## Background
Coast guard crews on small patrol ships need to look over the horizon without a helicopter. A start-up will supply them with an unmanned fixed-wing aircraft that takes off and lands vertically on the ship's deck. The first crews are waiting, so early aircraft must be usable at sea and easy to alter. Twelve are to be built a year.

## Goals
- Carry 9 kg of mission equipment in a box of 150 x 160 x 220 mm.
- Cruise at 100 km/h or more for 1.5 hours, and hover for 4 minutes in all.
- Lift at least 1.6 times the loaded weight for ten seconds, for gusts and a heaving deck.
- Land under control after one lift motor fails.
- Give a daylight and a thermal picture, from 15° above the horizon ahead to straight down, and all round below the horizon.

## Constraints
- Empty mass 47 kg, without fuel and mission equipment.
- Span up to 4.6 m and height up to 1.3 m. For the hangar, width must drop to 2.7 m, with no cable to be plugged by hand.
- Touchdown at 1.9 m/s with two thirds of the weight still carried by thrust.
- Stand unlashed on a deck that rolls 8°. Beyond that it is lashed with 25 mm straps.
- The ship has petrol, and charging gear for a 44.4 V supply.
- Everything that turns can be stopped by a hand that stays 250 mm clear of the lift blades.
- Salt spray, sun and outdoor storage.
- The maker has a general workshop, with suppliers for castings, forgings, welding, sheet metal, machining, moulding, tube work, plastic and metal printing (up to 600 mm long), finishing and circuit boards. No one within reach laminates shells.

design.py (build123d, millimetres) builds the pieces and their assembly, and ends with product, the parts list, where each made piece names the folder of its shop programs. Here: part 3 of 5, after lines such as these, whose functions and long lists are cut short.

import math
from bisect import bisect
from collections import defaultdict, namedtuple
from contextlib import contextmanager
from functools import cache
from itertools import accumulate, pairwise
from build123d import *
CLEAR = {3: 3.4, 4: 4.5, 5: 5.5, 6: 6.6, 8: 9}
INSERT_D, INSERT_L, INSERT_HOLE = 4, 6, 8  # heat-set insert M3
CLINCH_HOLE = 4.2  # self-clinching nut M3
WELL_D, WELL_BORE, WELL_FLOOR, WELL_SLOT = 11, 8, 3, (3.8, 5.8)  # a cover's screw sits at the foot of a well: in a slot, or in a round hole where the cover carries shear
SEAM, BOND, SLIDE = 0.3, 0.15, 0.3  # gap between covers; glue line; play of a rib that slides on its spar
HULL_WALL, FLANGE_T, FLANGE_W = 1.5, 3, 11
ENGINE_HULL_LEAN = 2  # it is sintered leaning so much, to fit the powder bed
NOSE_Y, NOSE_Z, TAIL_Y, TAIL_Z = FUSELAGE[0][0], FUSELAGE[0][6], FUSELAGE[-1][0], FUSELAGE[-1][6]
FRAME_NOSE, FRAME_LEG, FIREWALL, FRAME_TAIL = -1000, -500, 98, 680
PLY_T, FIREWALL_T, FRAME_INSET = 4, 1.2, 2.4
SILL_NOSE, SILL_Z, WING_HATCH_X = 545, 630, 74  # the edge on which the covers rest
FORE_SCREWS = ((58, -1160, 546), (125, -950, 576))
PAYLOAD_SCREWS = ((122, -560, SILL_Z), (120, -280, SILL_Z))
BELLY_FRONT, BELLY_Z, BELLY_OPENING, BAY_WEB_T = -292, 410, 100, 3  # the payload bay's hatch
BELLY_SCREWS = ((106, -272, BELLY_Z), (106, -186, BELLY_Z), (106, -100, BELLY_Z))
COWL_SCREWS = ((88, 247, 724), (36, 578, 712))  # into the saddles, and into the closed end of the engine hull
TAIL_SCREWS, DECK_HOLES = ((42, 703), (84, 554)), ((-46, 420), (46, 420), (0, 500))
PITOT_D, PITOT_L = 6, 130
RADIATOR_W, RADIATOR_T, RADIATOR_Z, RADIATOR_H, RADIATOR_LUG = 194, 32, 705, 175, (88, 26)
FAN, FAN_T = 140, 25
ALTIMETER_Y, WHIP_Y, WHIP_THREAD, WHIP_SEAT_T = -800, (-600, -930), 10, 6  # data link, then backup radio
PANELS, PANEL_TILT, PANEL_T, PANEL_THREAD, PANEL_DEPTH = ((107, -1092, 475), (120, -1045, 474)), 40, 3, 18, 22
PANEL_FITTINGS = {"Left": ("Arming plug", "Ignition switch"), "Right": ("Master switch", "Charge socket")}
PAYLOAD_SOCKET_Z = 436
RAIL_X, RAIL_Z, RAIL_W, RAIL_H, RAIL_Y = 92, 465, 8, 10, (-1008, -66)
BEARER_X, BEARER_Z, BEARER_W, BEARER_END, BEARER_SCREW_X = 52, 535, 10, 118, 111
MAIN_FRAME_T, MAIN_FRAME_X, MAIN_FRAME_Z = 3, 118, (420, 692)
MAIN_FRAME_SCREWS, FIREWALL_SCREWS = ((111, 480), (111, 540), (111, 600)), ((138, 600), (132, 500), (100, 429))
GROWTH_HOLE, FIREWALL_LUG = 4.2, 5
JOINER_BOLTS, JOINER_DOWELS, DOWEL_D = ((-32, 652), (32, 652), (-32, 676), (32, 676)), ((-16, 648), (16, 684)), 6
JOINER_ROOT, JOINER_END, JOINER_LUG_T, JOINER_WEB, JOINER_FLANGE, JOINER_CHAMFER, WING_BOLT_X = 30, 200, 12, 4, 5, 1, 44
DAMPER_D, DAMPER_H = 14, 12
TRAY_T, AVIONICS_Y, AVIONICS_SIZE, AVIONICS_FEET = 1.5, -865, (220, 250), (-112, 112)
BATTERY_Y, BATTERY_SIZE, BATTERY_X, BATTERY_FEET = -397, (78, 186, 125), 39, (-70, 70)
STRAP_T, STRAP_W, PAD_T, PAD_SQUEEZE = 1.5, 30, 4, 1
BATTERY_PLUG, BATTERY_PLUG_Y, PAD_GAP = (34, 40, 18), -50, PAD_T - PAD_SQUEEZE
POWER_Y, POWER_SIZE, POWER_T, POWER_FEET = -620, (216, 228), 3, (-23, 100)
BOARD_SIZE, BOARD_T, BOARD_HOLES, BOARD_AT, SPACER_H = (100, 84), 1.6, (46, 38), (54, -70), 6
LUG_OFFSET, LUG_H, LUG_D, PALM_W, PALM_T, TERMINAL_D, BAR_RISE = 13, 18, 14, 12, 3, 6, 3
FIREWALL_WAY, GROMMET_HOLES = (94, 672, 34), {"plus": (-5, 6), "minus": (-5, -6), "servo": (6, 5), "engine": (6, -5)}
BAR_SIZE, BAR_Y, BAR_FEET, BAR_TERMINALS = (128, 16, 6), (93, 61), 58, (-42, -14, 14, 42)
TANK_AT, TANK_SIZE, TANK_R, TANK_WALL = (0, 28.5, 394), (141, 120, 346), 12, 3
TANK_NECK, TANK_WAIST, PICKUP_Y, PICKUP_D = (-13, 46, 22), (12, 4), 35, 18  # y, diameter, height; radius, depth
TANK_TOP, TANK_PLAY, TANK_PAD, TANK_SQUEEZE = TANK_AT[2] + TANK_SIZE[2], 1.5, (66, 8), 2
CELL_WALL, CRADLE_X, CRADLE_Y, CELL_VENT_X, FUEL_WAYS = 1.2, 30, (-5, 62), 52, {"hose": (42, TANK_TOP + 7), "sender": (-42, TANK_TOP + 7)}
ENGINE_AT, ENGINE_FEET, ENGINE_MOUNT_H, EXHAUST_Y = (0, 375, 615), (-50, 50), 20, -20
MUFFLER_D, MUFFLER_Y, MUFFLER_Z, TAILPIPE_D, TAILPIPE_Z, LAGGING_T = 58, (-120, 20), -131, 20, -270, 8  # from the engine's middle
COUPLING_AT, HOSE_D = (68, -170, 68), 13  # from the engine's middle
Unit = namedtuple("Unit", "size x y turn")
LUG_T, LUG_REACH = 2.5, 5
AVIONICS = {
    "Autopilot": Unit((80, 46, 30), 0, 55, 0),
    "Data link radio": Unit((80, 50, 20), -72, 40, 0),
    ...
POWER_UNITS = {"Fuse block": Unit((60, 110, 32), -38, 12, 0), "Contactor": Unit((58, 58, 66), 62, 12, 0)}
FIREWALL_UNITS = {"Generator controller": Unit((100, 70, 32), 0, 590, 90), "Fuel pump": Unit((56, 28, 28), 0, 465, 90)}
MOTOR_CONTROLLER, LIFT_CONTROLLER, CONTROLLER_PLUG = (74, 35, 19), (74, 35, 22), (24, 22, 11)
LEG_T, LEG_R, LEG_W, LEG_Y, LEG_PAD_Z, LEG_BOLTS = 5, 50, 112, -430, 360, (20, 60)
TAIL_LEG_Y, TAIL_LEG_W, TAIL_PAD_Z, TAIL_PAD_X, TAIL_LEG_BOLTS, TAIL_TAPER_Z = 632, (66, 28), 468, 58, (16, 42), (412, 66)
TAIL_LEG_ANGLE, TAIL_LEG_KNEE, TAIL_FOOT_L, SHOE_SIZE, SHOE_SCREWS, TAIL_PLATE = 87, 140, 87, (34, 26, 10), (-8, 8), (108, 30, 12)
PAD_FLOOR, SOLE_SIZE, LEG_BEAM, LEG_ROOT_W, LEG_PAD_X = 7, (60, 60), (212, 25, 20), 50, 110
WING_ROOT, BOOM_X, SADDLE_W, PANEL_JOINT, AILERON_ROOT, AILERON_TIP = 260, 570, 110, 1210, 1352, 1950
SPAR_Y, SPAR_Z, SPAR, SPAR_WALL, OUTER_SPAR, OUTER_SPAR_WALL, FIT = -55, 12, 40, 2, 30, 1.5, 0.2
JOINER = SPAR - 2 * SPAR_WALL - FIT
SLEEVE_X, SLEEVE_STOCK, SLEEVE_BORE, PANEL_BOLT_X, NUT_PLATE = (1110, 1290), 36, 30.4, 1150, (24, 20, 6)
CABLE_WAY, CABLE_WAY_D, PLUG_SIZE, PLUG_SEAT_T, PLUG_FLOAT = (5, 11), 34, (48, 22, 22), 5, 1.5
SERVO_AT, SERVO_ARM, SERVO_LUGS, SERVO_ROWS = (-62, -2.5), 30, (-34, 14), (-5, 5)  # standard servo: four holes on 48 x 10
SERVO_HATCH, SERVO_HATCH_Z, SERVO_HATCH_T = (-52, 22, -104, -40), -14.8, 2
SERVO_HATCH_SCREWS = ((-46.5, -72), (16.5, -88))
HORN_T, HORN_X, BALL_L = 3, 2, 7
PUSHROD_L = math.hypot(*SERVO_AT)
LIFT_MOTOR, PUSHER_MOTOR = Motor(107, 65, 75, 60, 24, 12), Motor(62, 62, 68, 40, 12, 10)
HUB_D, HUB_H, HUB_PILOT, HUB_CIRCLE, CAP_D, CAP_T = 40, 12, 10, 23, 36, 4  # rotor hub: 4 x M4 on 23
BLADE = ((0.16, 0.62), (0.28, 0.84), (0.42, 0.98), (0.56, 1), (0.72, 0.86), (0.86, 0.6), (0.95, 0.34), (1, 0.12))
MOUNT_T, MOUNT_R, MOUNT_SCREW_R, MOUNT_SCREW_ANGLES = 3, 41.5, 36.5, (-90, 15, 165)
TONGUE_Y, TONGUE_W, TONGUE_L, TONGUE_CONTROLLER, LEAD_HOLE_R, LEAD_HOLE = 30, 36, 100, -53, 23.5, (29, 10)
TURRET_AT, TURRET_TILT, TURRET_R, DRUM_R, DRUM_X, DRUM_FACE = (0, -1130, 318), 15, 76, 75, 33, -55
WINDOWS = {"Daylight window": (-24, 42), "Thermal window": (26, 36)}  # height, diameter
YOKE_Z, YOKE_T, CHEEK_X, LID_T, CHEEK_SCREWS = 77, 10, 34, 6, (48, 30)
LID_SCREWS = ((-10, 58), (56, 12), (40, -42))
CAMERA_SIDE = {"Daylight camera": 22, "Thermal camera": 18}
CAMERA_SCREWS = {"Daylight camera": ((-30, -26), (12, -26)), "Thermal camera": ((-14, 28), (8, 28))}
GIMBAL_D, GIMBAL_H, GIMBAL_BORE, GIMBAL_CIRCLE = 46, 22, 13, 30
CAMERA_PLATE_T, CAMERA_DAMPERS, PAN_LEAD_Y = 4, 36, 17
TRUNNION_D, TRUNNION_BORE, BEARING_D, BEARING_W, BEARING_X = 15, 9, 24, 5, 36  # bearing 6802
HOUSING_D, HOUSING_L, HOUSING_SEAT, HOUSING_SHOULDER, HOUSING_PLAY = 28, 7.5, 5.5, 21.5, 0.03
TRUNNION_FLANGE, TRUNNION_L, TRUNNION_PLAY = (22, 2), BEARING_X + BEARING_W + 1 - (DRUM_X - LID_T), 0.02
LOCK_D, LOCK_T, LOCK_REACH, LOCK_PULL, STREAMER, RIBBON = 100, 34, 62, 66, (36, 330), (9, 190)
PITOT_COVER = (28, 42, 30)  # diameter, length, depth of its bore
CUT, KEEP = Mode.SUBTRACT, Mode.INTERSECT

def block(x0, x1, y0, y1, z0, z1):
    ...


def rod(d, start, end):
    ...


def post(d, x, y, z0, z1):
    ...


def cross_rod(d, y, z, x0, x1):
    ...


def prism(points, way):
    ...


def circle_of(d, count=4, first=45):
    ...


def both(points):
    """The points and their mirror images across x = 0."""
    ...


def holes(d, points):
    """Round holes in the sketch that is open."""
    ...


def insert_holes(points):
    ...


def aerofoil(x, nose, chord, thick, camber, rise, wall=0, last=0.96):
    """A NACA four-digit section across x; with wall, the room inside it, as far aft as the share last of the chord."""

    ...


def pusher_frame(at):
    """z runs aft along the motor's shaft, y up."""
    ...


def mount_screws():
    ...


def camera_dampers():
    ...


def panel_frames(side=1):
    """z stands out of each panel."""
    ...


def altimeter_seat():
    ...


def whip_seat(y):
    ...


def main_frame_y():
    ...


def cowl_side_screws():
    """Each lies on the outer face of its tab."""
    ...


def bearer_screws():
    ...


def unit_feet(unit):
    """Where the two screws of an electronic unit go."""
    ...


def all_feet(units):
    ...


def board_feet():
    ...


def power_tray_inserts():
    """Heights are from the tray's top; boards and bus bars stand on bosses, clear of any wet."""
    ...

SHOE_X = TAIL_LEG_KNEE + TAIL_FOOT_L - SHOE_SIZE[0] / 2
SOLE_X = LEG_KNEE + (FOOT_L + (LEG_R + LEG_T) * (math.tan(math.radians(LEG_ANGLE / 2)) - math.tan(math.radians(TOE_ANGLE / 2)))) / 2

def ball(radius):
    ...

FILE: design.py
def make_camera_drum():
    lid = DRUM_X - LID_T
    bosses = [cross_rod(10, y, z, lid - 11, lid).fuse(block(lid - 11, lid, -3, 3, math.hypot(y, z), 80).moved(Rot(-math.degrees(math.atan2(y, z)), 0, 0))) for y, z in LID_SCREWS]
    with BuildPart() as drum:
        add(ball(DRUM_R).intersect(block(-DRUM_X, lid, DRUM_FACE, 99, -99, 99)))
        add(ball(DRUM_R - 2).intersect(block(3 - DRUM_X, DRUM_X, DRUM_FACE + 4, 99, -99, 99)).solids()[0].cut(*bosses), mode=CUT)
        for z, d in WINDOWS.values():
            add([rod(d + 2 * BOND, (0, -80, z), (0, DRUM_FACE + 2, z)), rod(d - 4, (0, -80, z), (0, DRUM_FACE + 5, z))], mode=CUT)
        add([cross_rod(CLEAR[3], y, z, -40, -20) for y, z in circle_of(GIMBAL_CIRCLE)], mode=CUT)
        add([cross_rod(INSERT_D, y, z, lid - INSERT_HOLE, lid) for y, z in LID_SCREWS], mode=CUT)
    return drum.part


def make_drum_lid():
    """Carries both cameras and the trunnion."""
    x = DRUM_X - LID_T
    screws = [*LID_SCREWS, *(p for points in CAMERA_SCREWS.values() for p in points)]
    with BuildPart() as lid:
        add(ball(DRUM_R).intersect(block(x, DRUM_X, DRUM_FACE, 99, -99, 99)))
        add([cross_rod(11, y, z, CAMERA_SIDE[name], x + 1) for name, points in CAMERA_SCREWS.items() for y, z in points])
        add([s for y, z in screws for s in (cross_rod(CLEAR[3], y, z, 0, 40), cross_rod(6.5, y, z, DRUM_X - 3.5, 40))], mode=CUT)
        add([cross_rod(TRUNNION_D + 2 * BOND, 0, 0, 0, 40), cross_rod(TRUNNION_FLANGE[0] + 0.4, 0, 0, 0, x + TRUNNION_FLANGE[1])], mode=CUT)
    return lid.part


def make_trunnion():
    (flange, flange_t), length = TRUNNION_FLANGE, TRUNNION_L
    with BuildPart() as pin:
        add([post(flange, 0, 0, 0, flange_t), post(TRUNNION_D - TRUNNION_PLAY, 0, 0, flange_t, length)])
        chamfer(pin.edges().sort_by(Axis.Z)[-1], 0.5)
        add(post(TRUNNION_BORE, 0, 0, 0, length), mode=CUT)
    return pin.part


def cheek_screws():
    return [(CHEEK_SCREWS[0], y, YOKE_Z) for y in (CHEEK_SCREWS[1], -CHEEK_SCREWS[1])]


def cheek(*fill):
    """One arm of the yoke, at +x."""

    def body(radius, x, top):
        with BuildPart() as arm:
            with BuildSketch(Plane.XZ):
                with BuildLine():
                    Polyline((0, -radius), (0, top), (radius, top), (radius, 0))
                    RadiusArc((radius, 0), (0, -radius), radius)
                make_face()
            revolve(axis=Axis.Z)
        return arm.part.moved(Rot(0, 0, 180)).intersect(block(x, 99, -99, 99, -99, 99)).solids()[0]

    bosses = [block(CHEEK_X, x + 6, y - 6, y + 6, z - 11, z) for x, y, z in cheek_screws()]
    with BuildPart() as arm:
        add(body(TURRET_R, CHEEK_X, YOKE_Z))
        add(body(TURRET_R - 1.8, CHEEK_X + 2.5, YOKE_Z - 2.5).cut(*bosses, *fill), mode=CUT)
        add([*insert_holes(cheek_screws()), block(42, 58, -14, 14, YOKE_Z - 4, YOKE_Z + 1)], mode=CUT)
    return arm.part


def make_motor_cheek():
    base = DRUM_X + GIMBAL_H
    screws = circle_of(GIMBAL_CIRCLE)
    with BuildPart() as arm:
        add(cheek(cross_rod(GIMBAL_D + 7, 0, 0, 0, base + 3), *(cross_rod(10, y, z, base, 99) for y, z in screws)))
        add([cross_rod(GIMBAL_D + 3, 0, 0, 0, base), block(43, base, -5, 5, 0, 32)], mode=CUT)
        add([s for y, z in screws for s in (cross_rod(CLEAR[3], y, z, 0, 99), cross_rod(6.5, y, z, base + 3, 99))], mode=CUT)
    return arm.part


def make_bearing_cheek():
    shoulder = BEARING_X + BEARING_W + HOUSING_L - HOUSING_SEAT
    with BuildPart() as arm:
        add(cheek(cross_rod(HOUSING_D + 6, 0, 0, 0, shoulder + 2)))
        add([cross_rod(HOUSING_D + 2 * BOND, 0, 0, 0, shoulder), cross_rod(HOUSING_SHOULDER, 0, 0, 0, shoulder + 4)], mode=CUT)
    return arm.part


def make_bearing_housing():
    """Its mouth is at z = 0; bearing 6802 is bonded in its seat."""
    with BuildPart() as housing:
        add(post(HOUSING_D, 0, 0, 0, HOUSING_L))
        add([post(BEARING_D + HOUSING_PLAY, 0, 0, 0, HOUSING_SEAT), post(HOUSING_SHOULDER, 0, 0, 0, HOUSING_L)], mode=CUT)
        chamfer(housing.edges().group_by(Axis.Z)[0], 0.4)
    return housing.part


def make_yoke():
    """The crown of the yoke; the pan motor sits on it, and the leads cross in its channel."""
    screws = both(cheek_screws())
    with BuildPart() as crown:
        add(post(2 * TURRET_R, 0, 0, YOKE_Z, YOKE_Z + YOKE_T))
        add([block(-58, 58, -5, 5, YOKE_Z - 1, YOKE_Z + YOKE_T - 2), post(GIMBAL_BORE + 1, 0, 0, 0, 99)], mode=CUT)
        add([s for x, y, _ in screws for s in (post(CLEAR[3], x, y, 0, 99), post(6.5, x, y, YOKE_Z + 3, 99))], mode=CUT)
        add([s for x, y in circle_of(GIMBAL_CIRCLE) for s in (post(CLEAR[3], x, y, 0, 99), post(6.5, x, y, 0, YOKE_Z + YOKE_T - 3))], mode=CUT)
        add([block(-30, 30, s * 24, s * 62, YOKE_Z + 2, 99) for s in (1, -1)], mode=CUT)
    return crown.part


def make_camera_plate():
    with BuildPart() as plate:
        with BuildSketch():
            RectangleRounded(2 * CAMERA_DAMPERS + 18, 2 * CAMERA_DAMPERS + 18, 9)
            holes(GIMBAL_BORE, [(0, 0)])
            holes(CLEAR[3], circle_of(GIMBAL_CIRCLE))
            holes(4, camera_dampers())
            holes(6.5, [(0, PAN_LEAD_Y)])
        extrude(amount=CAMERA_PLATE_T)
    return plate.part


# ================================================================ bought: fasteners
CAP_HEADS = {3: 5.5, 4: 7, 5: 8.5, 6: 10, 8: 13}
BUTTON_HEADS = {3: (5.7, 1.65), 4: (7.6, 2.2), 6: (10.5, 3.3)}
KEYS = {3: 2.5, 4: 3, 5: 4, 6: 5, 8: 6}


def make_screw(d, length):
    with BuildPart() as screw:
        add([post(CAP_HEADS[d], 0, 0, 0, d), post(d, 0, 0, -length, 0)])
        with BuildSketch(Plane.XY.offset(d)):
            RegularPolygon(KEYS[d] / 2, 6, major_radius=False)
        extrude(amount=-d / 2, mode=CUT)
    return screw.part


def make_button_screw(d, length):
    across, high = BUTTON_HEADS[d]
    with BuildPart() as screw:
        add([Solid.make_cone(across / 2, across / 3.4, high), post(d, 0, 0, -length, 0)])
        with BuildSketch(Plane.XY.offset(high)):
            RegularPolygon(d / 3.2, 6, major_radius=False)
        extrude(amount=-high * 0.6, mode=CUT)
    return screw.part


def make_lock_nut():
    with BuildPart() as nut:
        with BuildSketch():
            RegularPolygon(4, 6, major_radius=False)
        extrude(amount=4.7)
        add(post(7.5, 0, 0, 4.7, 6.2))
        add(post(5, 0, 0, 0, 7), mode=CUT)
    return nut.part


def thin_nut(d, across, height):
    with BuildPart() as nut:
        with BuildSketch():
            RegularPolygon(across / 2, 6, major_radius=False)
            Circle(d / 2, mode=CUT)
        extrude(amount=height)
    return nut.part


def make_clinch_nut():
    with BuildPart() as nut:
        add([post(6.3, 0, 0, 0, 1.5), post(CLINCH_HOLE, 0, 0, -0.9, 0)])
        add(post(3, 0, 0, -1, 2), mode=CUT)
    return nut.part


def ring(outer, inner, z0, z1):
    with BuildPart() as part:
        add(post(outer, 0, 0, z0, z1))
        add(post(inner, 0, 0, z0, z1), mode=CUT)
    return part.part

def disc(d, z0, z1):
    with BuildPart() as part:
        add(post(d, 0, 0, z0, z1))
    return part.part


def dowel(d, length):
    with BuildPart() as pin:
        add(post(d, 0, 0, 0, length))
        chamfer(pin.edges().filter_by(GeomType.CIRCLE), d / 10)
    return pin.part


def rubber_mount(d, height, thread, stud):
    """A rubber bobbin with a stud below and a tapped insert above."""
    with BuildPart() as mount:
        add([post(d, 0, 0, 0, height), post(thread, 0, 0, -stud, 0)])
        add(post(thread, 0, 0, height - 1.8 * thread, height), mode=CUT)
    return mount.part


def grommet(hole, lips, bores):
    """It fills its hole in the firewall; bores are (diameter, x, y), each as tight as its cable."""
    with BuildPart() as rubber:
        add([post(lips, 0, 0, -2, 0), post(hole, 0, 0, 0, FIREWALL_T), post(lips, 0, 0, FIREWALL_T, FIREWALL_T + 2)])
        add([post(d, x, y, -2, FIREWALL_T + 2) for d, x, y in bores], mode=CUT)
    return rubber.part


def cable_grommet(side, *sizes):
    return grommet(FIREWALL_WAY[2], FIREWALL_WAY[2] + 5, [(d, side * x, y) for d, (x, y) in zip(sizes, GROMMET_HOLES.values())])


def ring_lug():
    with BuildPart() as lug:
        add([post(PALM_W, 0, 0, 0, PALM_T), block(-PALM_W / 2, PALM_W / 2, 0, LUG_OFFSET, 0, PALM_T), post(LUG_D, 0, LUG_OFFSET, 0, LUG_H)])
        add(post(TERMINAL_D + 0.4, 0, 0, 0, PALM_T), mode=CUT)
    return lug.part


def make_terminal_boot():
    """It covers a lug and its screw, and is stretched over the barrel."""
    room = PALM_T + TERMINAL_D + 1
    with BuildPart() as boot:
        add([post(16, 0, 0, 0, room + 1.5), block(-8, 8, 0, LUG_OFFSET, 0, room + 1.5), post(LUG_D + 2.5, 0, LUG_OFFSET, 0, LUG_H)])
        add([post(PALM_W + 1, 0, 0, 0, room), block(-PALM_W / 2 - 0.2, PALM_W / 2 + 0.2, 0, LUG_OFFSET, 0, PALM_T + 0.5), post(LUG_D - 0.8, 0, LUG_OFFSET, 0, LUG_H)], mode=CUT)
    return boot.part


def lead_bush():
    with BuildPart() as bush:
        with BuildSketch():
            SlotOverall(*LEAD_HOLE)
            SlotOverall(LEAD_HOLE[0] - 3.4, LEAD_HOLE[1] - 3.4, mode=CUT)
        extrude(amount=MOUNT_T)
    return bush.part


# ================================================================ bought: carbon tubes, cut and cross-drilled by their supplier
# A ply of glass inside and out keeps the carbon from the aluminium that it fits.
def round_tube(d, wall, x0, x1, *cross_holes):
    with BuildPart() as tube:
        add(cross_rod(d, 0, 0, x0, x1))
        add([cross_rod(d - 2 * wall, 0, 0, x0, x1), *cross_holes], mode=CUT)
    return tube.part


def square_tube(size, wall, x0, x1, *cross_holes):
    with BuildPart() as tube:
        with BuildSketch(Plane.YZ.offset(x0)):
            RectangleRounded(size, size, wall + 1)
            RectangleRounded(size - 2 * wall, size - 2 * wall, 1, mode=CUT)
        extrude(amount=x1 - x0)
        if cross_holes:
            add(cross_holes, mode=CUT)
    return tube.part


def make_main_spar():
    return square_tube(SPAR, SPAR_WALL, JOINER_ROOT, PANEL_JOINT, post(CLEAR[5], WING_BOLT_X, 0, 0, SPAR), post(CLEAR[5], PANEL_BOLT_X, 0, -SPAR, 0))


# ================================================================ bought: motors and rotors
def motor_bearings(motor):
    """Outer diameter, width and heights of the two bearings."""
    return motor.shaft + 12, 6, (3, motor.height - 20)


def motor_stator(motor):
    """Base, bearing tube and wound teeth of an outrunner."""
    d, (outer, width, seats) = motor.d, motor_bearings(motor)
    top = seats[1] + width
    with BuildPart() as stator:
        add([post(d - 4, 0, 0, 0, 7), post(outer + 6, 0, 0, 7, top)])
        with BuildSketch(Plane.XY.offset(15)):
            Circle(d * 0.29)
            with PolarLocations(d * 0.25 + (d * 0.25 - 7) / 2, motor.teeth):
                Rectangle(d * 0.25 - 7, 1.3 * d / motor.teeth)
        extrude(amount=top - 15)
        add([post(outer - 3, 0, 0, 0, top), post(outer, 0, 0, 0, seats[0] + width), post(outer, 0, 0, seats[1], top)], mode=CUT)
        add([post(4, x, y, 0, 7) for x, y in circle_of(motor.circle)], mode=CUT)
        if motor is LIFT_MOTOR:
            add([post(15, x, y, 0, 7) for x, y in circle_of(d - 26, 12, 15) if abs(x) > 15], mode=CUT)  # cooling air
    return stator.part


def motor_bearing(motor):
    outer, width, _ = motor_bearings(motor)
    return ring(outer, motor.shaft + 0.04, 0, width)


def motor_bell(motor):
    """Magnet ring, spoked lid, shaft and the boss for the rotor's hub."""
    d, h = motor.d, motor.height
    with BuildPart() as bell:
        add(post(d, 0, 0, 8, h))
        chamfer(bell.edges().sort_by(Axis.Z)[-1], 3)
        add(post(d - 11, 0, 0, 8, h - 6), mode=CUT)
        add([post(d * 0.22 - 6, x, y, h - 7, h) for x, y in circle_of(d * 0.37 + 21, 6, 0)], mode=CUT)
        add([post(motor.shaft, 0, 0, 1, h - 5), post(34, 0, 0, h - 6, motor.boss), post(HUB_PILOT - 0.05, 0, 0, motor.boss, motor.boss + 8)])
        add([post(4, x, y, motor.boss - 11, motor.boss) for x, y in circle_of(HUB_CIRCLE)], mode=CUT)
    return bell.part


def propeller(radius, pitch, chord, hand):
    """Two blades along x that thrust toward +z; hand 1 turns anticlockwise, seen from +z."""
    sections = [(14, 24, 0.36, 0)] + [(f * radius, c * chord, 0.2 - 0.12 * f**0.5, min(math.degrees(math.atan(pitch / (2 * math.pi * f * radius))), 24 if pitch < 300 else 38)) for f, c in BLADE]
    blade = Solid.make_loft([aerofoil(r, -0.42 * c, c, thick, 0.03, -0.02 * c).rotate(Axis.X, -twist) for r, c, thick, twist in sections])
    blade = blade.mirror(Plane.XZ) if hand > 0 else blade
    with BuildPart() as rotor:
        add([post(HUB_D, 0, 0, -HUB_H / 2, HUB_H / 2), blade, blade.rotate(Axis.Z, 180)])
        add([post(HUB_PILOT, 0, 0, -10, 10), *(post(4.2, x, y, -10, 10) for x, y in circle_of(HUB_CIRCLE))], mode=CUT)
    return rotor.part


def make_servo_case():
    with BuildPart() as case:
        add(block(-30, 10, -10, 10, -38, 0))
        fillet(case.edges().filter_by(Axis.Z), 2)
        add(block(SERVO_LUGS[0] - 3.5, SERVO_LUGS[1] + 3.5, -9, 9, -10, -7.5))
        add([post(6.06, 0, 0, -8, 0), *(post(3.4, x, y, -11, -7) for x in SERVO_LUGS for y in SERVO_ROWS)], mode=CUT)
    return case.part


def make_servo_arm():
    with BuildPart() as arm:
        with BuildSketch(Plane.XY.offset(1)):
            Polygon((0, 6), (0, -6), (SERVO_ARM, -4), (SERVO_ARM, 4), align=None)
            Circle(6.5)
            with Locations((SERVO_ARM, 0)):
                Circle(4.2)
            holes(3, [(SERVO_ARM, 0)])
        extrude(amount=HORN_X + HORN_T - 1)
        add(post(6, 0, 0, -7.9, 1))
    return arm.part


def make_pushrod():
    with BuildPart() as link:
        add([cross_rod(3, 0, 0, 10, PUSHROD_L - 10), cross_rod(4.6, 0, 0, 3, 16), cross_rod(4.6, 0, 0, PUSHROD_L - 16, PUSHROD_L - 3), *(post(10, x, 0, -2.5, 2.5) for x in (0, PUSHROD_L))])
        add([Solid.make_sphere(3.53, Plane((x, 0, 0))) for x in (0, PUSHROD_L)], mode=CUT)
    return link.part


def make_link_ball():
    with BuildPart() as link:
        Sphere(3.5)
        Cylinder(2.3, BALL_L)
        Cylinder(1.53, BALL_L, mode=CUT)
    return link.part


def make_gimbal_stator():
    """z = 0 is its base."""
    with BuildPart() as stator:
        add([post(GIMBAL_D, 0, 0, 0, 8), post(GIMBAL_D - 9, 0, 0, 8, GIMBAL_H - 7)])
        add([post(17.06, 0, 0, 0, GIMBAL_H), *(post(3, x, y, 0, 7) for x, y in circle_of(GIMBAL_CIRCLE))], mode=CUT)
    return stator.part


def make_gimbal_rotor():
    with BuildPart() as rotor:
        add(post(GIMBAL_D, 0, 0, 8.5, GIMBAL_H))
        add(post(GIMBAL_D - 8, 0, 0, 8, GIMBAL_H - 6.8), mode=CUT)
        add(post(17, 0, 0, 0.5, GIMBAL_H))
        add([post(GIMBAL_BORE, 0, 0, 0, GIMBAL_H), *(post(3, x, y, GIMBAL_H - 6, GIMBAL_H) for x, y in circle_of(GIMBAL_CIRCLE))], mode=CUT)
    return rotor.part


def make_slip_ring_case():
    """z = 0 lies on the camera plate."""
    with BuildPart() as case:
        add([post(20, 0, 0, 0, 2), post(12.4, 0, 0, -14, 6)])
        add(post(5.06, 0, 0, -14, -4), mode=CUT)
    return case.part


def make_slip_ring_rotor():
    with BuildPart() as rotor:
        add([post(5, 0, 0, -15, -4.1), post(GIMBAL_BORE - BOND, 0, 0, -19, -14.5)])
    return rotor.part


# ================================================================ bought: electronics, cameras, power
def electronic_unit(size, fins=0):
    """A sealed case with a lug at each end; its length lies along y."""
    length, width, height = size
    with BuildPart() as case:
        add(block(-width / 2, width / 2, -length / 2, length / 2, 0, height))
        fillet(case.edges().filter_by(Axis.Z), 3)
        with BuildSketch():
            SlotCenterToCenter(length + 2 * LUG_REACH, 8, rotation=90)
            holes(3.2, unit_feet(Unit(size, 0, 0, 0)))
        extrude(amount=LUG_T)
        if fins:
            add([block(x - 1, x + 1, -length, length, height - 3, height) for x in ((k - (fins - 1) / 2) * (width - 6) / fins for k in range(fins))], mode=CUT)
    return case.part


def plug(size):
    """The body of a keyed plug; it sits on z = 0."""
    with BuildPart() as body:
        Box(*size, align=(Align.CENTER, Align.CENTER, Align.MIN))
        fillet(body.edges().filter_by(Axis.Z), 2)
    return body.part


def battery_socket(play, depth=12):
    return block(-14 - play, 14 + play, -9 - play, 9 + play, -depth, 0).cut(block(8 + play, 20, 3 + play, 20, -20, 0))


def make_battery():
    with BuildPart() as pack:
        Box(*BATTERY_SIZE, align=(Align.CENTER, Align.CENTER, Align.MIN))
        fillet(pack.edges().filter_by(Axis.Y), 4)
        add(battery_socket(0.15, 12.5).moved(Pos(0, BATTERY_PLUG_Y, BATTERY_SIZE[2])), mode=CUT)
    return pack.part


def make_battery_plug():
    with BuildPart() as body:
        add([plug(BATTERY_PLUG), battery_socket(0)])
    return body.part


def connector(pins):
    """Half of a blind-mating wing connector; it mates at x = 0, and its leads leave at +x. The socket's insert floats in its shell."""
    w, h, depth = PLUG_SIZE
    with BuildPart() as half:
        add([block(0, depth, -w / 2, w / 2, -h / 2, h / 2), block(0, 2, -w / 2 - 3, w / 2 + 3, -h / 2 - 3, h / 2 + 3)])
        for y, d in ((-14, 10), (0, 10), (14, 5)):
            if pins:
                add([cross_rod(d, y, 0, -9, 0), Solid.make_cone(d / 2, d / 2 - PLUG_FLOAT, 3, Plane((-9, y, 0), z_dir=(-1, 0, 0)))])
            else:
                add([cross_rod(d + 0.1, y, 0, 0, 13), Solid.make_cone(d / 2 + PLUG_FLOAT, d / 2, 2, Plane((0, y, 0), z_dir=(1, 0, 0)))], mode=CUT)
        if not pins:
            gap = block(0, depth - 3, 1.5 - w / 2, w / 2 - 1.5, 1.5 - h / 2, h / 2 - 1.5)
            add(gap.cut(block(0, depth, 1.5 + PLUG_FLOAT - w / 2, w / 2 - 1.5 - PLUG_FLOAT, 1.5 + PLUG_FLOAT - h / 2, h / 2 - 1.5 - PLUG_FLOAT)), mode=CUT)
    return half.part


def panel_part(knob, height):
    """A sealed panel fitting; z = 0 is the panel's face."""
    with BuildPart() as fitting:
        add([post(24, 0, 0, 0, 2), post(PANEL_THREAD, 0, 0, -PANEL_DEPTH, 0), post(knob, 0, 0, 2, height)])
    return fitting.part


def make_whip_antenna():
    with BuildPart() as whip:
        add([post(WHIP_THREAD, 0, 0, 0, 14), post(18, 0, 0, -10, 0), Solid.make_cone(6, 3, 120, Plane((0, 0, -10), z_dir=(0, 0, -1)))])
    return whip.part


def make_altimeter():
    with BuildPart() as radar:
        add([post(40, 0, 0, -8, 0), post(54, 0, 0, 0, 14)])
    return radar.part


def make_satellite_antenna():
    with BuildPart() as patch:
        add([block(-14, 14, -14, 14, 0, 4), block(-11, 11, -11, 11, 4, 9)])
    return patch.part


def make_pitot_tube():
    with BuildPart() as probe:
        add([post(PITOT_D, 0, 0, -24, PITOT_L), post(11, 0, 0, 0, 12)])
        chamfer(probe.edges().sort_by(Axis.Z)[-1], 1.5)
        add(post(2, 0, 0, -24, PITOT_L), mode=CUT)
    return probe.part


def camera(name, half_height, y0, y1, lens):
    """In the drum's frame; it hangs on the lid by two screws."""
    z, x = WINDOWS[name.replace("camera", "window")][0], CAMERA_SIDE[name]
    with BuildPart() as module:
        add([block(-x, x, y0, y1, z - half_height, z + half_height), rod(lens, (0, DRUM_FACE + 5, z), (0, y0, z))])
        add([cross_rod(3, y, sz, x - 7, x) for y, sz in CAMERA_SCREWS[name]], mode=CUT)
    return module.part


def make_engine():
    """A liquid-cooled two-stroke twin, crank along y, with its feet, throttle body, water pump and upright sparking plugs.

    Its coolant pipes run forward to two dry-break couplings under the wing hatch: the cowl comes off with the radiator full.
    """
    foot, (cx, cy, cz) = BEARER_Z + ENGINE_MOUNT_H - ENGINE_AT[2], COUPLING_AT
    with BuildPart() as engine:
        add([rod(84, (0, -60, 0), (0, 60, 0)), cross_rod(48, 0, 0, -70, 70), rod(30, (0, 60, 0), (0, 88, 0)), block(-26, 26, -58, 58, foot, -30)])
        add([cross_rod(d, 0, 0, s * x0, s * x1) for s in (1, -1) for d, x0, x1 in ((64, 52, 98), (54, 98, 106))])
        add([block(-BEARER_X - 10, BEARER_X + 10, y - 10, y + 10, foot, foot + 5) for y in ENGINE_FEET])
        add([post(16, x, 0, 20, 56) for x in (88, -88)] + [post(34, 0, 30, 36, 54), post(30, 0, 0, foot - 12, foot)])
        for s in (1, -1):
            add([post(16, s * 40, 0, 15, cz + 8), rod(12, (s * 40, 0, cz), (s * 40, cy - 34, cz)), cross_rod(15, cy - 34, cz, s * 33, s * cx), rod(22, (s * cx, cy - 44, cz), (s * cx, cy, cz))])
        add([post(CLEAR[6], x, y, foot - 1, foot + 6) for x, y in both([(BEARER_X, y) for y in ENGINE_FEET])], mode=CUT)
    return engine.part


def make_generator():
    with BuildPart() as generator:
        add([rod(128, (0, -128, 0), (0, -72, 0)), rod(76, (0, -72, 0), (0, -60, 0))])
        chamfer(generator.edges().sort_by(Axis.Y)[0], 6)
        add([rod(18, (x, -129, z), (x, -110, z)) for x, z in circle_of(84, 8)], mode=CUT)
    return generator.part


def muffler_body(grow, pipe_end):
    with BuildPart() as can:
        add(rod(MUFFLER_D + 2 * grow, (0, MUFFLER_Y[0] - grow, MUFFLER_Z), (0, MUFFLER_Y[1] + grow, MUFFLER_Z)))
        fillet(can.edges().filter_by(GeomType.CIRCLE), 10 + grow)
        add(post(TAILPIPE_D + 2 * grow, 0, EXHAUST_Y, pipe_end, MUFFLER_Z))
    return can.part


def exhaust_neck():
    return post(26, 0, 0, MUFFLER_Z, BEARER_Z + ENGINE_MOUNT_H - ENGINE_AT[2] - 12)


def make_muffler():
    with BuildPart() as muffler:
        add([muffler_body(0, TAILPIPE_Z), exhaust_neck()])
        add(post(TAILPIPE_D - 3, 0, EXHAUST_Y, TAILPIPE_Z, MUFFLER_Z), mode=CUT)
    return muffler.part


def make_muffler_lagging():
    """Ceramic fibre in stainless foil, round the can and down the pipe to below the belly."""
    with BuildPart() as lagging:
        add(muffler_body(LAGGING_T, TAILPIPE_Z + 40))
        add([muffler_body(0, TAILPIPE_Z), exhaust_neck()], mode=CUT)
    return lagging.part


def make_air_filter():
    with BuildPart() as cone:
        add(Solid.make_cone(34, 27, 52, Plane((0, 88, 0), z_dir=(0, 1, 0))))
    return cone.part


def make_radiator():
    w, t = RADIATOR_W / 2, RADIATOR_T / 2
    with BuildPart() as radiator:
        add(block(-w, w, -t, t, 0, RADIATOR_H))
        fillet(radiator.edges().filter_by(Axis.Y), 4)
        add([block(14 - w, w - 14, s * t, s * (t - 3), z, z + 5) for z in range(8, RADIATOR_H - 10, 8) for s in (1, -1)], mode=CUT)
        add([block(s * (RADIATOR_LUG[0] - 6), s * (RADIATOR_LUG[0] + 4), t, RADIATOR_LUG[1] + 6, 0, 3) for s in (1, -1)] + [post(22, -8, 2, RADIATOR_H, RADIATOR_H + 8), post(27, -8, 2, RADIATOR_H + 8, RADIATOR_H + 17)])
        add([post(CLEAR[3], x, y, 0, 3) for x, y in both([RADIATOR_LUG])], mode=CUT)
    return radiator.part


def make_radiator_fan():
    with BuildPart() as fan:
        with BuildSketch():
            RectangleRounded(FAN, FAN, 8)
            Circle(FAN / 2 - 3, mode=CUT)
            Circle(23)
        extrude(amount=FAN_T)
        add([block(-FAN / 2, FAN / 2, -2, 2, FAN_T - 3, FAN_T).moved(Rot(0, 0, a)) for a in (45, 135)])
        add([block(18, FAN / 2 - 7, -13, 13, -1, 1).moved(Pos(0, 0, 10) * Rot(0, 0, k * 60) * Rot(35, 0, 0)) for k in range(6)])
    return fan.part


def make_filler_cap():
    """An expanding bung, 1 larger than the neck's bore, with a lever that folds flush; z = 0 is the neck's mouth."""
    with BuildPart() as cap:
        add([post(TANK_NECK[1], 0, 0, 0, 3), post(TANK_NECK[1] - 2 * TANK_WALL + 1, 0, 0, -14, 0)])
        add(block(-7, 7, -10, 18, 0.5, 3).cut(block(-6, 6, -10, 13, 0, 3)), mode=CUT)
    return cap.part


def make_pickup_bung():
    """z = 0 is the tank's top."""
    with BuildPart() as bung:
        add([post(PICKUP_D + 6, 0, 0, 0, 2), post(PICKUP_D + 1, 0, 0, -8, 0)])
        add(post(10, 0, 0, -8, 2), mode=CUT)
    return bung.part


def make_fuel_pickup():
    """Its tube senses the level too, and its strainer ends just over the tank's floor; the head has a coupling for the hose and a plug for the lead."""
    end = TANK_WALL + 2 - TANK_SIZE[2]
    with BuildPart() as pickup:
        add([post(10, 0, 0, end, 2), post(16, 0, 0, end, end + 20), post(20, 0, 0, 2, 13), cross_rod(9, 0, 7, -20, 20)])
        add(post(8, 0, 0, end, 2), mode=CUT)
    return pickup.part


def make_gust_lock():
    """Pushed over a trailing edge, which lies along x."""
    with BuildPart() as lock:
        add(post(LOCK_D, 0, LOCK_D / 2 - LOCK_REACH, -LOCK_T / 2, LOCK_T / 2))
        fillet(lock.edges().filter_by(GeomType.CIRCLE), 5)
        add(prism([(-LOCK_D, y, z) for y, z in ((0.5, 0.8), (-LOCK_REACH - 1, 9.5), (-LOCK_REACH - 1, -9.5), (0.5, -0.8))], (2 * LOCK_D, 0, 0)), mode=CUT)
    return lock.part


def make_pitot_cover():
    """z = 0 is the tip of the tube."""
    d, length, depth = PITOT_COVER
    with BuildPart() as cover:
        add(post(d, 0, 0, -depth, length - depth))
        fillet(cover.edges().filter_by(GeomType.CIRCLE), 5)
        add(post(PITOT_D, 0, 0, -depth, 0), mode=CUT)
    return cover.part


def streamer(width, length):
    """It hangs from its point at the origin."""
    with BuildPart() as flag:
        with BuildSketch(Plane.XZ):
            Polygon((1, 0), (-1, 0), (-width / 2, -width), (-width / 2, -length), (width / 2, -length), (width / 2, -width), align=None)
        extrude(amount=0.5, both=True)
    return flag.part


# ================================================================ places, joins and order of assembly
class Site:
    """A frame on the right of the aircraft, or with side -1 its mirror image on the left."""

    def __init__(self, frame=Location(), side=1):
        self.frame, self.side = frame, side

    def __mul__(self, move):
        return Site(self.frame * move, self.side)

    def at(self, x=0, y=0, z=0):
        return self * Pos(x, y, z)

    def facing(self, origin, z_dir, x_dir=None):
        return self * Plane(origin, x_dir=x_dir, z_dir=z_dir).location

    def point(self, x=0, y=0, z=0):
        p = (self.frame * Pos(x, y, z)).position
        return Vector(self.side * p.X, p.Y, p.Z)

    def way(self, x, y, z):
        return self.point(x, y, z) - self.point()

    def location(self, symmetry, thickness):
        """On the left, a piece is turned over about its own plane of symmetry."""
        x, z, origin = self.way(1, 0, 0), self.way(0, 0, 1), self.point()
        if self.side < 0 and symmetry == "X":
            x = -x
        if self.side < 0 and symmetry == "Z":
            z, origin = -z, self.point(z=thickness)
        return Plane(origin, x_dir=x, z_dir=z).location


AIRFRAME, CRAFT = "airframe", Site()
UP, DOWN, FORE, AFT, OUT, IN = (0, 0, 1), (0, 0, -1), (0, -1, 0), (0, 1, 0), (1, 0, 0), (-1, 0, 0)
SIDES = {"Right": Site(), "Left": Site(side=-1)}
PLACES, BODIES = defaultdict(list), defaultdict(list, {AIRFRAME: []})
ORDER, JOINS, JOINTS, LOOPS, DRIVES, CABLES = [], [], [], [], [], []
BENCHES = [ORDER]


def listed(vector):
    return [round(v, 5) for v in vector]


def place(piece, site, body=AIRFRAME, symmetry="X", thickness=0):
    PLACES[piece].append(site.location(symmetry, thickness))
    BODIES[body].append(copy := f"{piece}-{len(PLACES[piece])}")
    return copy


def put(copies, way=None, travel=60):
    BENCHES[-1].append({"put": [copies] if isinstance(copies, str) else copies, **({"from": listed(way), "travel": travel} if way else {})})
    return copies


def put_along(copy, *legs):
    """legs lead from the copy's place out into the open."""
    BENCHES[-1].append({"put": [copy], "path": [list(leg) for leg in legs]})


@contextmanager
def aside(name, way, travel):
    """Builds a group on a bench of its own, then puts it in."""
    BENCHES.append([])
    yield
    ORDER.append({"group": name, "steps": BENCHES.pop()})
    put("@" + name, way, travel)


def join(kind, copy, *others):
    JOINS.extend([copy, other, kind] for other in others)
    return copy


def screws(piece, sites, body=AIRFRAME, travel=110):
    return put([place(piece, s, body) for s in sites], sites[0].way(*UP), travel)


def inserts(host, sites, body=AIRFRAME, size=3):
    join("press", host, *screws(f"Insert M{size}", sites, body, 30))


def clinch_nuts(host, sites):
    join("press", host, *screws("Clinch nut", sites, travel=10))


def spots(site, points, z=0, down=False):
    """Sites at points of a face; a point may carry its own height."""
    return [site.at(p[0], p[1], z + sum(p[2:])) * Rot(180 * down, 0, 0) for p in points]


def hinge(name, site, way, on=AIRFRAME, **more):
    JOINTS.append({"name": name, "type": "hinge", "on": on, "moves": name, "at": listed(site.point()), "axis": listed(way), **more})


def drive(joint, by, rated, peak, speed):
    DRIVES.append({"joint": joint, "by": by, "rated": rated, "peak": peak, "speed": speed})


def unit_site(site, unit):
    return site.at(unit.x, unit.y) * Rot(0, 0, unit.turn)


def fit_unit(piece, site, size, *plugs, screw="Screw M3x6, thread lock"):
    """plugs are (piece, site) of those that come with the unit."""
    put([place(piece, site), *(place(*p) for p in plugs)], site.way(*UP))
    screws(screw, spots(site, unit_feet(Unit(size, 0, 0, 0)), LUG_T))


def fit_panel_part(piece, site):
    put(place(piece, site), site.way(*UP))
    put(place("Panel nut", site.at(z=-PANEL_T) * Rot(180, 0, 0)), site.way(*DOWN), 25)


def across(y, thickness):
    """The site of a flat frame that stands across the fuselage."""
    return CRAFT.facing((0, y + thickness / 2, 0), FORE, OUT)


def fit_cover(piece, points, travel=200):
    cover = put(place(piece, CRAFT), UP, travel)
    screws("Screw M3x8, thread lock", spots(CRAFT, points, WELL_FLOOR), travel=travel)
    return cover


def fit_motor(kind, site, name):
    """An outrunner on its plate; its bell is the first piece of the body that it turns."""
    motor = {"Lift": LIFT_MOTOR, "Pusher": PUSHER_MOTOR}[kind]
    parts = [place(f"{kind} motor stator", site), place(f"{kind} motor bell", site, name)]
    put(parts + [place(f"{kind} motor bearing", site.at(z=z)) for z in motor_bearings(motor)[2]], site.way(*UP), 90)
    return parts


def fit_rotor(piece, site, motor, name, hand, thrust):
    """hand 1 turns anticlockwise, seen from where its thrust points; thrust is 1 along the motor's shaft, else -1."""
    hand *= site.side
    hub = site.at(z=motor.boss + HUB_H / 2) * Rot(0, 0, 90) * Rot(0 if thrust > 0 else 180, 0, 0)
    put(place(piece + (" CCW" if hand > 0 else " CW") * (piece != "Tail propeller"), hub, name), site.way(*UP))
    put(place("Rotor cap", site.at(z=motor.boss + HUB_H), name), site.way(*UP))
    screws("Rotor screw M4x25, thread lock", spots(site, circle_of(HUB_CIRCLE), motor.boss + HUB_H + CAP_T), name)
    hinge(name, site.at(z=motor.height / 2), site.way(0, 0, hand * thrust))


def pusher_controller(site):
    return site.facing((0, TONGUE_Y - MOUNT_T, TONGUE_CONTROLLER), FORE, OUT)


def controller_plug(site):
    """The supply's plug, on the far end of a pusher's controller; its leads leave toward -y."""
    return pusher_controller(site).at(0, (CONTROLLER_PLUG[1] - MOTOR_CONTROLLER[0]) / 2, MOTOR_CONTROLLER[2])


def fit_pusher(site, name, rpm):
    """Motor and controller on their mount, plugged to a lead with slack, and slid into a nacelle."""
    with aside(name + " drive", site.way(*UP), 130):
        mount = put(place("Pusher mount", site))
        put(join("glue", place("Lead bush", site.at(0, -LEAD_HOLE_R)), mount), site.way(*UP), 20)
        drive(name, fit_motor("Pusher", site.at(z=MOUNT_T), name), 2.2, 3.8, rpm * 6)
        screws("Screw M4x8, thread lock", spots(site, circle_of(PUSHER_MOTOR.circle), down=True))
        fit_unit("Motor controller", pusher_controller(site), MOTOR_CONTROLLER, ("Controller plug", controller_plug(site)))
    screws("Screw M3x8, thread lock", spots(site, mount_screws(), MOUNT_T))


def fit_control(hand, site, surface, span, linkage, flap, skin, root, travel):
    """A control surface on its wire, and its servo, arm, pushrod and horn."""
    name, link, (y, z) = f"{hand.lower()} {flap}", site * linkage, SERVO_AT
    arm_body, rod_body, outward = name + " servo", name + " pushrod", site.way(*OUT)
    with aside(name, site.way(*AFT), 60):
        panel = put(place(f"{hand} {flap}", site, name))
        put(join("glue", place("Control horn", link.facing((HORN_X, 0, 0), OUT, AFT), name, "Z", HORN_T), panel), link.way(*DOWN), 40)
    # A drop of silicone at its root keeps the wire from rattling; it twists free.
    put(join("glue", place(f"{flap.capitalize()} hinge wire", site.at(span[0], surface.y, surface.z), symmetry="Y"), root), outward, 650)
    inserts(skin, spots(link, SERVO_HATCH_SCREWS, SERVO_HATCH_Z + SERVO_HATCH_T, down=True))
    with aside(arm_body, link.way(*DOWN), 60):
        hatch = put(place(f"{hand} servo hatch", link))
        inserts(hatch, [link.facing((-10, y + lug, z + row), OUT) for lug in SERVO_LUGS for row in SERVO_ROWS])
        servo = put([place("Servo case", link.facing((0, y, z), OUT, AFT), symmetry="Y"), place("Servo arm", link.facing((0, y, z), OUT, DOWN), arm_body, "Y")], link.way(*UP))
        screws("Screw M3x8, thread lock", [link.facing((-7.5, y + lug, z + row), OUT) for lug in SERVO_LUGS for row in SERVO_ROWS])
    screws("Button screw M3x8, thread lock", spots(link, SERVO_HATCH_SCREWS, SERVO_HATCH_Z, down=True))
    x = HORN_X + HORN_T + BALL_L / 2
    eyes = {arm_body: link.facing((x, y, z - SERVO_ARM), OUT, (0, -y, -z)), name: link.facing((x, 0, -SERVO_ARM), OUT)}
    put([place("Pushrod", eyes[arm_body], rod_body, "Y"), *(place("Link ball", eye, body) for body, eye in eyes.items())], outward, 30)
    for body, eye in eyes.items():
        screws("Screw M3x10, thread lock", [eye.at(z=BALL_L / 2)], body, 30)
    hinge(arm_body, link.at(0, y, z), outward * site.side, range=[-travel, travel])
    hinge(rod_body, eyes[arm_body], outward * site.side, on=arm_body)
    hinge(name, site.at(sum(span) / 2, surface.y, surface.z), outward * site.side)
    LOOPS.append({"between": [rod_body, name], "at": listed(eyes[name].point()), "axis": listed(outward)})
    drive(arm_body, servo, 2, 3.5, 250)


def fit_tip(piece, site, surface, skin, symmetry="X"):
    feet = [site.facing((surface.tip[0], y, z), OUT) for y, z in surface.tip_screws]
    inserts(skin, feet)
    put(place(piece, site, symmetry=symmetry), site.way(*OUT))
    screws("Screw M3x8, thread lock", [foot.at(z=WELL_FLOOR) for foot in feet])


def fit_connector(piece, wing, x, way, host):
    site = wing.at(x, *CABLE_WAY) * Rot(0, 0 if way > 0 else 180, 0)
    put(join("glue", place(piece, site, symmetry="Z"), host), site.way(*IN), 40)


def panel_site(piece):
    hand = next(hand for hand, pieces in PANEL_FITTINGS.items() if piece in pieces)
    return CRAFT * panel_frames(SIDES[hand].side)[PANEL_FITTINGS[hand].index(piece)]


def on_tabs(side):
    return [side.facing(at, OUT) for at in cowl_side_screws()]


def facing_aft(y, points):
    return [CRAFT.facing((x, y, z), AFT) for x, z in both(points)]


PAYLOAD_SOCKET = CRAFT.facing((0, BELLY_FRONT, PAYLOAD_SOCKET_Z), AFT)


def fuselage_structure():
    mid = put(place("Mid hull", CRAFT))
    inserts(mid, spots(CRAFT, both(PAYLOAD_SCREWS[1:])))
    inserts(mid, spots(CRAFT, both(BELLY_SCREWS), down=True))
    inserts(mid, facing_aft(main_frame_y(), MAIN_FRAME_SCREWS) + facing_aft(FIREWALL - FIREWALL_T / 2, FIREWALL_SCREWS))
    fit_panel_part("Payload socket", PAYLOAD_SOCKET)
    put(place("Leg beam", CRAFT.at(0, LEG_Y, LEG_PAD_Z + PAD_FLOOR)), UP, 300)
    frame = put(join("glue", place("Main frame", across(main_frame_y() + MAIN_FRAME_T / 2, MAIN_FRAME_T)), mid), UP, 360)
    screws("Screw M3x8, thread lock", facing_aft(main_frame_y() + MAIN_FRAME_T, MAIN_FRAME_SCREWS), travel=200)
    leg_frame = put(join("glue", place("Leg bulkhead", across(FRAME_LEG, PLY_T)), mid), FORE)
    fore = put(join("glue", place("Fore hull", CRAFT), leg_frame, mid), FORE)
    inserts(fore, spots(CRAFT, both([FORE_SCREWS[1], PAYLOAD_SCREWS[0]])))
    put(join("glue", place("Radar altimeter", CRAFT.at(0, ALTIMETER_Y, altimeter_seat())), fore), UP, 300)
    for y in WHIP_Y:
        put(place("Whip antenna", CRAFT.at(0, y, whip_seat(y))), DOWN)
        put(place("Antenna nut", CRAFT.at(0, y, whip_seat(y) + WHIP_SEAT_T)), UP, 30)
    nose_frame = put(join("glue", place("Nose bulkhead", across(FRAME_NOSE, PLY_T)), fore), FORE)
    put([join("glue", place("Payload rail", CRAFT.at(x, 0, RAIL_Z)), nose_frame, leg_frame, mid, frame) for x in (RAIL_X, -RAIL_X)], FORE, 1000)
    nose = put(join("glue", place("Nose", CRAFT), nose_frame, fore), FORE)
    inserts(nose, spots(CRAFT, both(FORE_SCREWS[:1])))
    put(join("glue", place("Pitot tube", CRAFT.facing((0, NOSE_Y, NOSE_Z), FORE)), nose), FORE)
    for piece in (*PANEL_FITTINGS["Left"], *PANEL_FITTINGS["Right"]):
        fit_panel_part(piece, panel_site(piece))
    with aside("firewall", AFT, 60):
        wall, (x, z, _) = across(FIREWALL, FIREWALL_T), FIREWALL_WAY
        firewall = put(join("glue", place("Firewall", wall), mid))
        clinch_nuts(firewall, spots(wall, all_feet(FIREWALL_UNITS), FIREWALL_T))
        for piece, at in (("Cable grommet", (x, z)), ("Generator grommet", (-x, z)), ("Fuel line grommet", FUEL_WAYS["hose"]), ("Lead grommet", FUEL_WAYS["sender"])):
            join("glue", firewall, *screws(piece, spots(wall, [at]), travel=20))  # bedded in fire-resistant sealant
        for piece, unit in FIREWALL_UNITS.items():
            fit_unit(piece, unit_site(CRAFT * pusher_frame((0, FIREWALL + FIREWALL_T / 2, 0)), unit), unit.size)
    put_along(join("glue", place("Tank surround", CRAFT), mid, firewall), (0, -3, 0), (0, 0, 150))
    with aside("engine hull", AFT, 60):
        aft = put(join("glue", place("Engine hull", CRAFT * Rot(ENGINE_HULL_LEAN, 0, 0)), firewall, mid))
        inserts(aft, spots(CRAFT, both(COWL_SCREWS[1:])))
        inserts(aft, spots(CRAFT, bearer_screws()), size=4)
        for side in SIDES.values():
            inserts(aft, on_tabs(side))
        put_along(join("glue", place("Tail leg plate", CRAFT.at(0, TAIL_LEG_Y, TAIL_PAD_Z + PAD_FLOOR)), aft), (0, 0, 70), (0, -120, 0), (0, 0, 240))
    for site in facing_aft(FIREWALL + FIREWALL_T / 2 + FIREWALL_LUG, FIREWALL_SCREWS):
        put_along(place("Screw M3x12, thread lock", site), (0, 20, 0), (-site.point().X / 4, 0, 0), (0, 0, 400))
    tail_frame = put(join("glue", place("Tail bulkhead", across(FRAME_TAIL, PLY_T)), aft), AFT)
    with aside("tail cone", AFT, 60):
        cone = put(join("glue", place("Tail cone", CRAFT), tail_frame, aft))
        inserts(cone, [CRAFT.facing((x, FRAME_TAIL + PLY_T / 2, z), FORE) for x, z in both(TAIL_SCREWS)], size=4)
    for x, z in both(TAIL_SCREWS):
        put_along(place("Screw M4x16, thread lock", CRAFT.facing((x, FRAME_TAIL - PLY_T / 2 - FLANGE_T, z), FORE)), (0, -40, 0), (-x / 2, 0, SILL_Z - z), (0, -110, 0), (0, 0, 200))
    return mid, cone


def legs():
    for turn in (0, 180):
        site = CRAFT.at(0, LEG_Y) * Rot(0, 0, turn)
        leaf = put(place("Main leg", site), DOWN)
        screws("Leg bolt M6x20, thread lock", spots(site, [(x, 0) for x in LEG_BOLTS], LEG_PAD_Z - LEG_T, down=True))
        put(join("glue", place("Sole", site.at(SOLE_X)), leaf), DOWN, 20)
        site = CRAFT.at(0, TAIL_LEG_Y) * Rot(0, 0, turn)
        put(place("Tail leg", site), DOWN)
        screws("Leg bolt M6x20, thread lock", spots(site, [(x, 0) for x in TAIL_LEG_BOLTS], TAIL_PAD_Z - LEG_T, down=True))
        put(place("Shoe", site.at(SHOE_X)), DOWN, 20)
        screws("Screw M3x12, thread lock", spots(site.at(SHOE_X), [(x, 0) for x in SHOE_SCREWS], SHOE_SIZE[2] + LEG_T))


TANK_LID = CRAFT.at(0, TANK_AT[1], TANK_TOP)

def power_plant():
    with aside("fuel tank", UP, 400):
        tank = put(place("Fuel tank", CRAFT.at(*TANK_AT)))
        put([join("press", place("Pickup bung", TANK_LID.at(0, PICKUP_Y)), tank), place("Fuel pickup", TANK_LID.at(0, PICKUP_Y))], UP, 360)
        put(join("press", place("Filler cap", TANK_LID.at(0, TANK_NECK[0], TANK_NECK[2])), tank), UP)
    with aside("engine", UP, 440):
        put([place(piece, CRAFT.at(*ENGINE_AT)) for piece in ("Engine", "Generator", "Muffler", "Muffler lagging", "Air filter")])
        for y, way in zip(ENGINE_FEET, (FORE, AFT)):
            bearer, feet = CRAFT.at(0, ENGINE_AT[1] + y, BEARER_Z), both([(BEARER_X, 0)])
            with aside("front bearer" if way is FORE else "rear bearer", way, 180):
                put(place("Engine bearer", bearer))
                screws("Engine mount", spots(bearer, feet))
            screws("Engine bolt M6x12, thread lock", spots(bearer, feet, ENGINE_MOUNT_H + 5), travel=200)
    screws("Screw M4x20, thread lock", spots(CRAFT, bearer_screws(), BEARER_W), travel=250)
    joiner = put(place("Wing joiner", across(SPAR_Y, JOINER)), UP, 150)
    screws("Joiner bolt M8x16, thread lock", [CRAFT.facing((x, main_frame_y(), z), FORE) for x, z in JOINER_BOLTS])
    for x, z in JOINER_DOWELS:
        put(join("press", place("Joiner dowel", CRAFT.facing((x, main_frame_y() - 1, z), AFT)), joiner), FORE)


AVIONICS_SITE, POWER_SITE = CRAFT.at(0, AVIONICS_Y, RAIL_Z + DAMPER_H + TRAY_T), CRAFT.at(0, POWER_Y, RAIL_Z + POWER_T)
BATTERY_SITE = CRAFT.at(0, BATTERY_Y, RAIL_Z + TRAY_T)


def board_sites():
    """Both boards have their outlets outboard."""
    return [POWER_SITE.at(x, y) * Rot(0, 0, 180 * (x < 0)) for x, y in both([BOARD_AT])]


def electrics():
    with aside("power tray", UP, 320):
        inserts(put(place("Power tray", POWER_SITE)), spots(POWER_SITE, power_tray_inserts()))
        for piece, unit in POWER_UNITS.items():
            fit_unit(piece, unit_site(POWER_SITE, unit), unit.size, screw="Screw M3x8, thread lock")
        for y, pieces in zip(BAR_Y, (("Cable lug", "Feed lug", "Cable lug", "Cable lug"), ("Wing fuse", "Feed lug", "Wing fuse", "Fused lug"))):
            bar = POWER_SITE.at(0, y, BAR_RISE)
            put(place("Bus bar", bar), UP)
            screws("Screw M3x12, thread lock", spots(bar, both([(BAR_FEET, 0)]), BAR_SIZE[2]))
            terminals = spots(bar, [(x, 0) for x in BAR_TERMINALS], BAR_SIZE[2])
            fitted = put([place(lug, at) for lug, at in zip(pieces, terminals)], UP)
            screws("Terminal screw M6x10, thread lock", [t.at(z=PALM_T) for t in terminals])
            put([join("press", place("Terminal boot", at), lug) for lug, at in zip(fitted, terminals)], UP)
        for board in board_sites():
            put(place("Supply board", board.at(z=SPACER_H)), UP)
            screws("Screw M3x6, thread lock", spots(board, board_feet(), SPACER_H + BOARD_T))
    screws("Screw M4x12, thread lock", spots(POWER_SITE, both([(RAIL_X, y) for y in POWER_FEET])), travel=300)
    feet = both([(RAIL_X, y) for y in AVIONICS_FEET])
    screws("Damper", spots(AVIONICS_SITE, feet, -TRAY_T - DAMPER_H), travel=250)
    with aside("avionics", UP, 260):
        clinch_nuts(put(place("Avionics tray", AVIONICS_SITE.at(z=-TRAY_T))), spots(AVIONICS_SITE, all_feet(AVIONICS), -TRAY_T, down=True))
        for piece, unit in AVIONICS.items():
            fit_unit(piece, unit_site(AVIONICS_SITE, unit), unit.size)
    screws("Screw M4x8, thread lock", spots(AVIONICS_SITE, feet), travel=250)
    tray = put(place("Battery tray", BATTERY_SITE.at(z=-TRAY_T) * Rot(0, 0, 90)), UP, 280)
    for end in (BATTERY_SITE, BATTERY_SITE * Rot(0, 0, 180)):
        for pad in (end.at(0, 74), end.facing((0, BATTERY_SIZE[1] / 2 - PAD_SQUEEZE, 20), AFT, OUT)):
            put(join("glue", place("Battery pad", pad), tray), UP, 280)
    screws("Screw M4x8, thread lock", spots(BATTERY_SITE, both([(RAIL_X, y) for y in BATTERY_FEET])), travel=280)
    for seat in spots(BATTERY_SITE, both([(BATTERY_X, 0)]), PAD_GAP):
        put([place("Battery", seat), place("Battery plug", seat.at(0, BATTERY_PLUG_Y, BATTERY_SIZE[2]))], UP, 280)
    with aside("battery strap", UP, 280):
        strap = put(place("Battery strap", BATTERY_SITE))
        put(join("glue", place("Battery pad", BATTERY_SITE.at(z=PAD_GAP + BATTERY_SIZE[2] - PAD_SQUEEZE)), strap), DOWN, 140)
        for side in SIDES.values():
            pad = (side * BATTERY_SITE.frame).facing((BATTERY_X + BATTERY_SIZE[0] / 2 - PAD_SQUEEZE, 0, BATTERY_SIZE[2] / 2), OUT, UP)
            put(join("glue", place("Battery pad", pad), strap), side.way(*IN), 30)
    screws("Screw M4x12, thread lock", spots(BATTERY_SITE, both([(RAIL_X, 0)]), STRAP_T), travel=280)
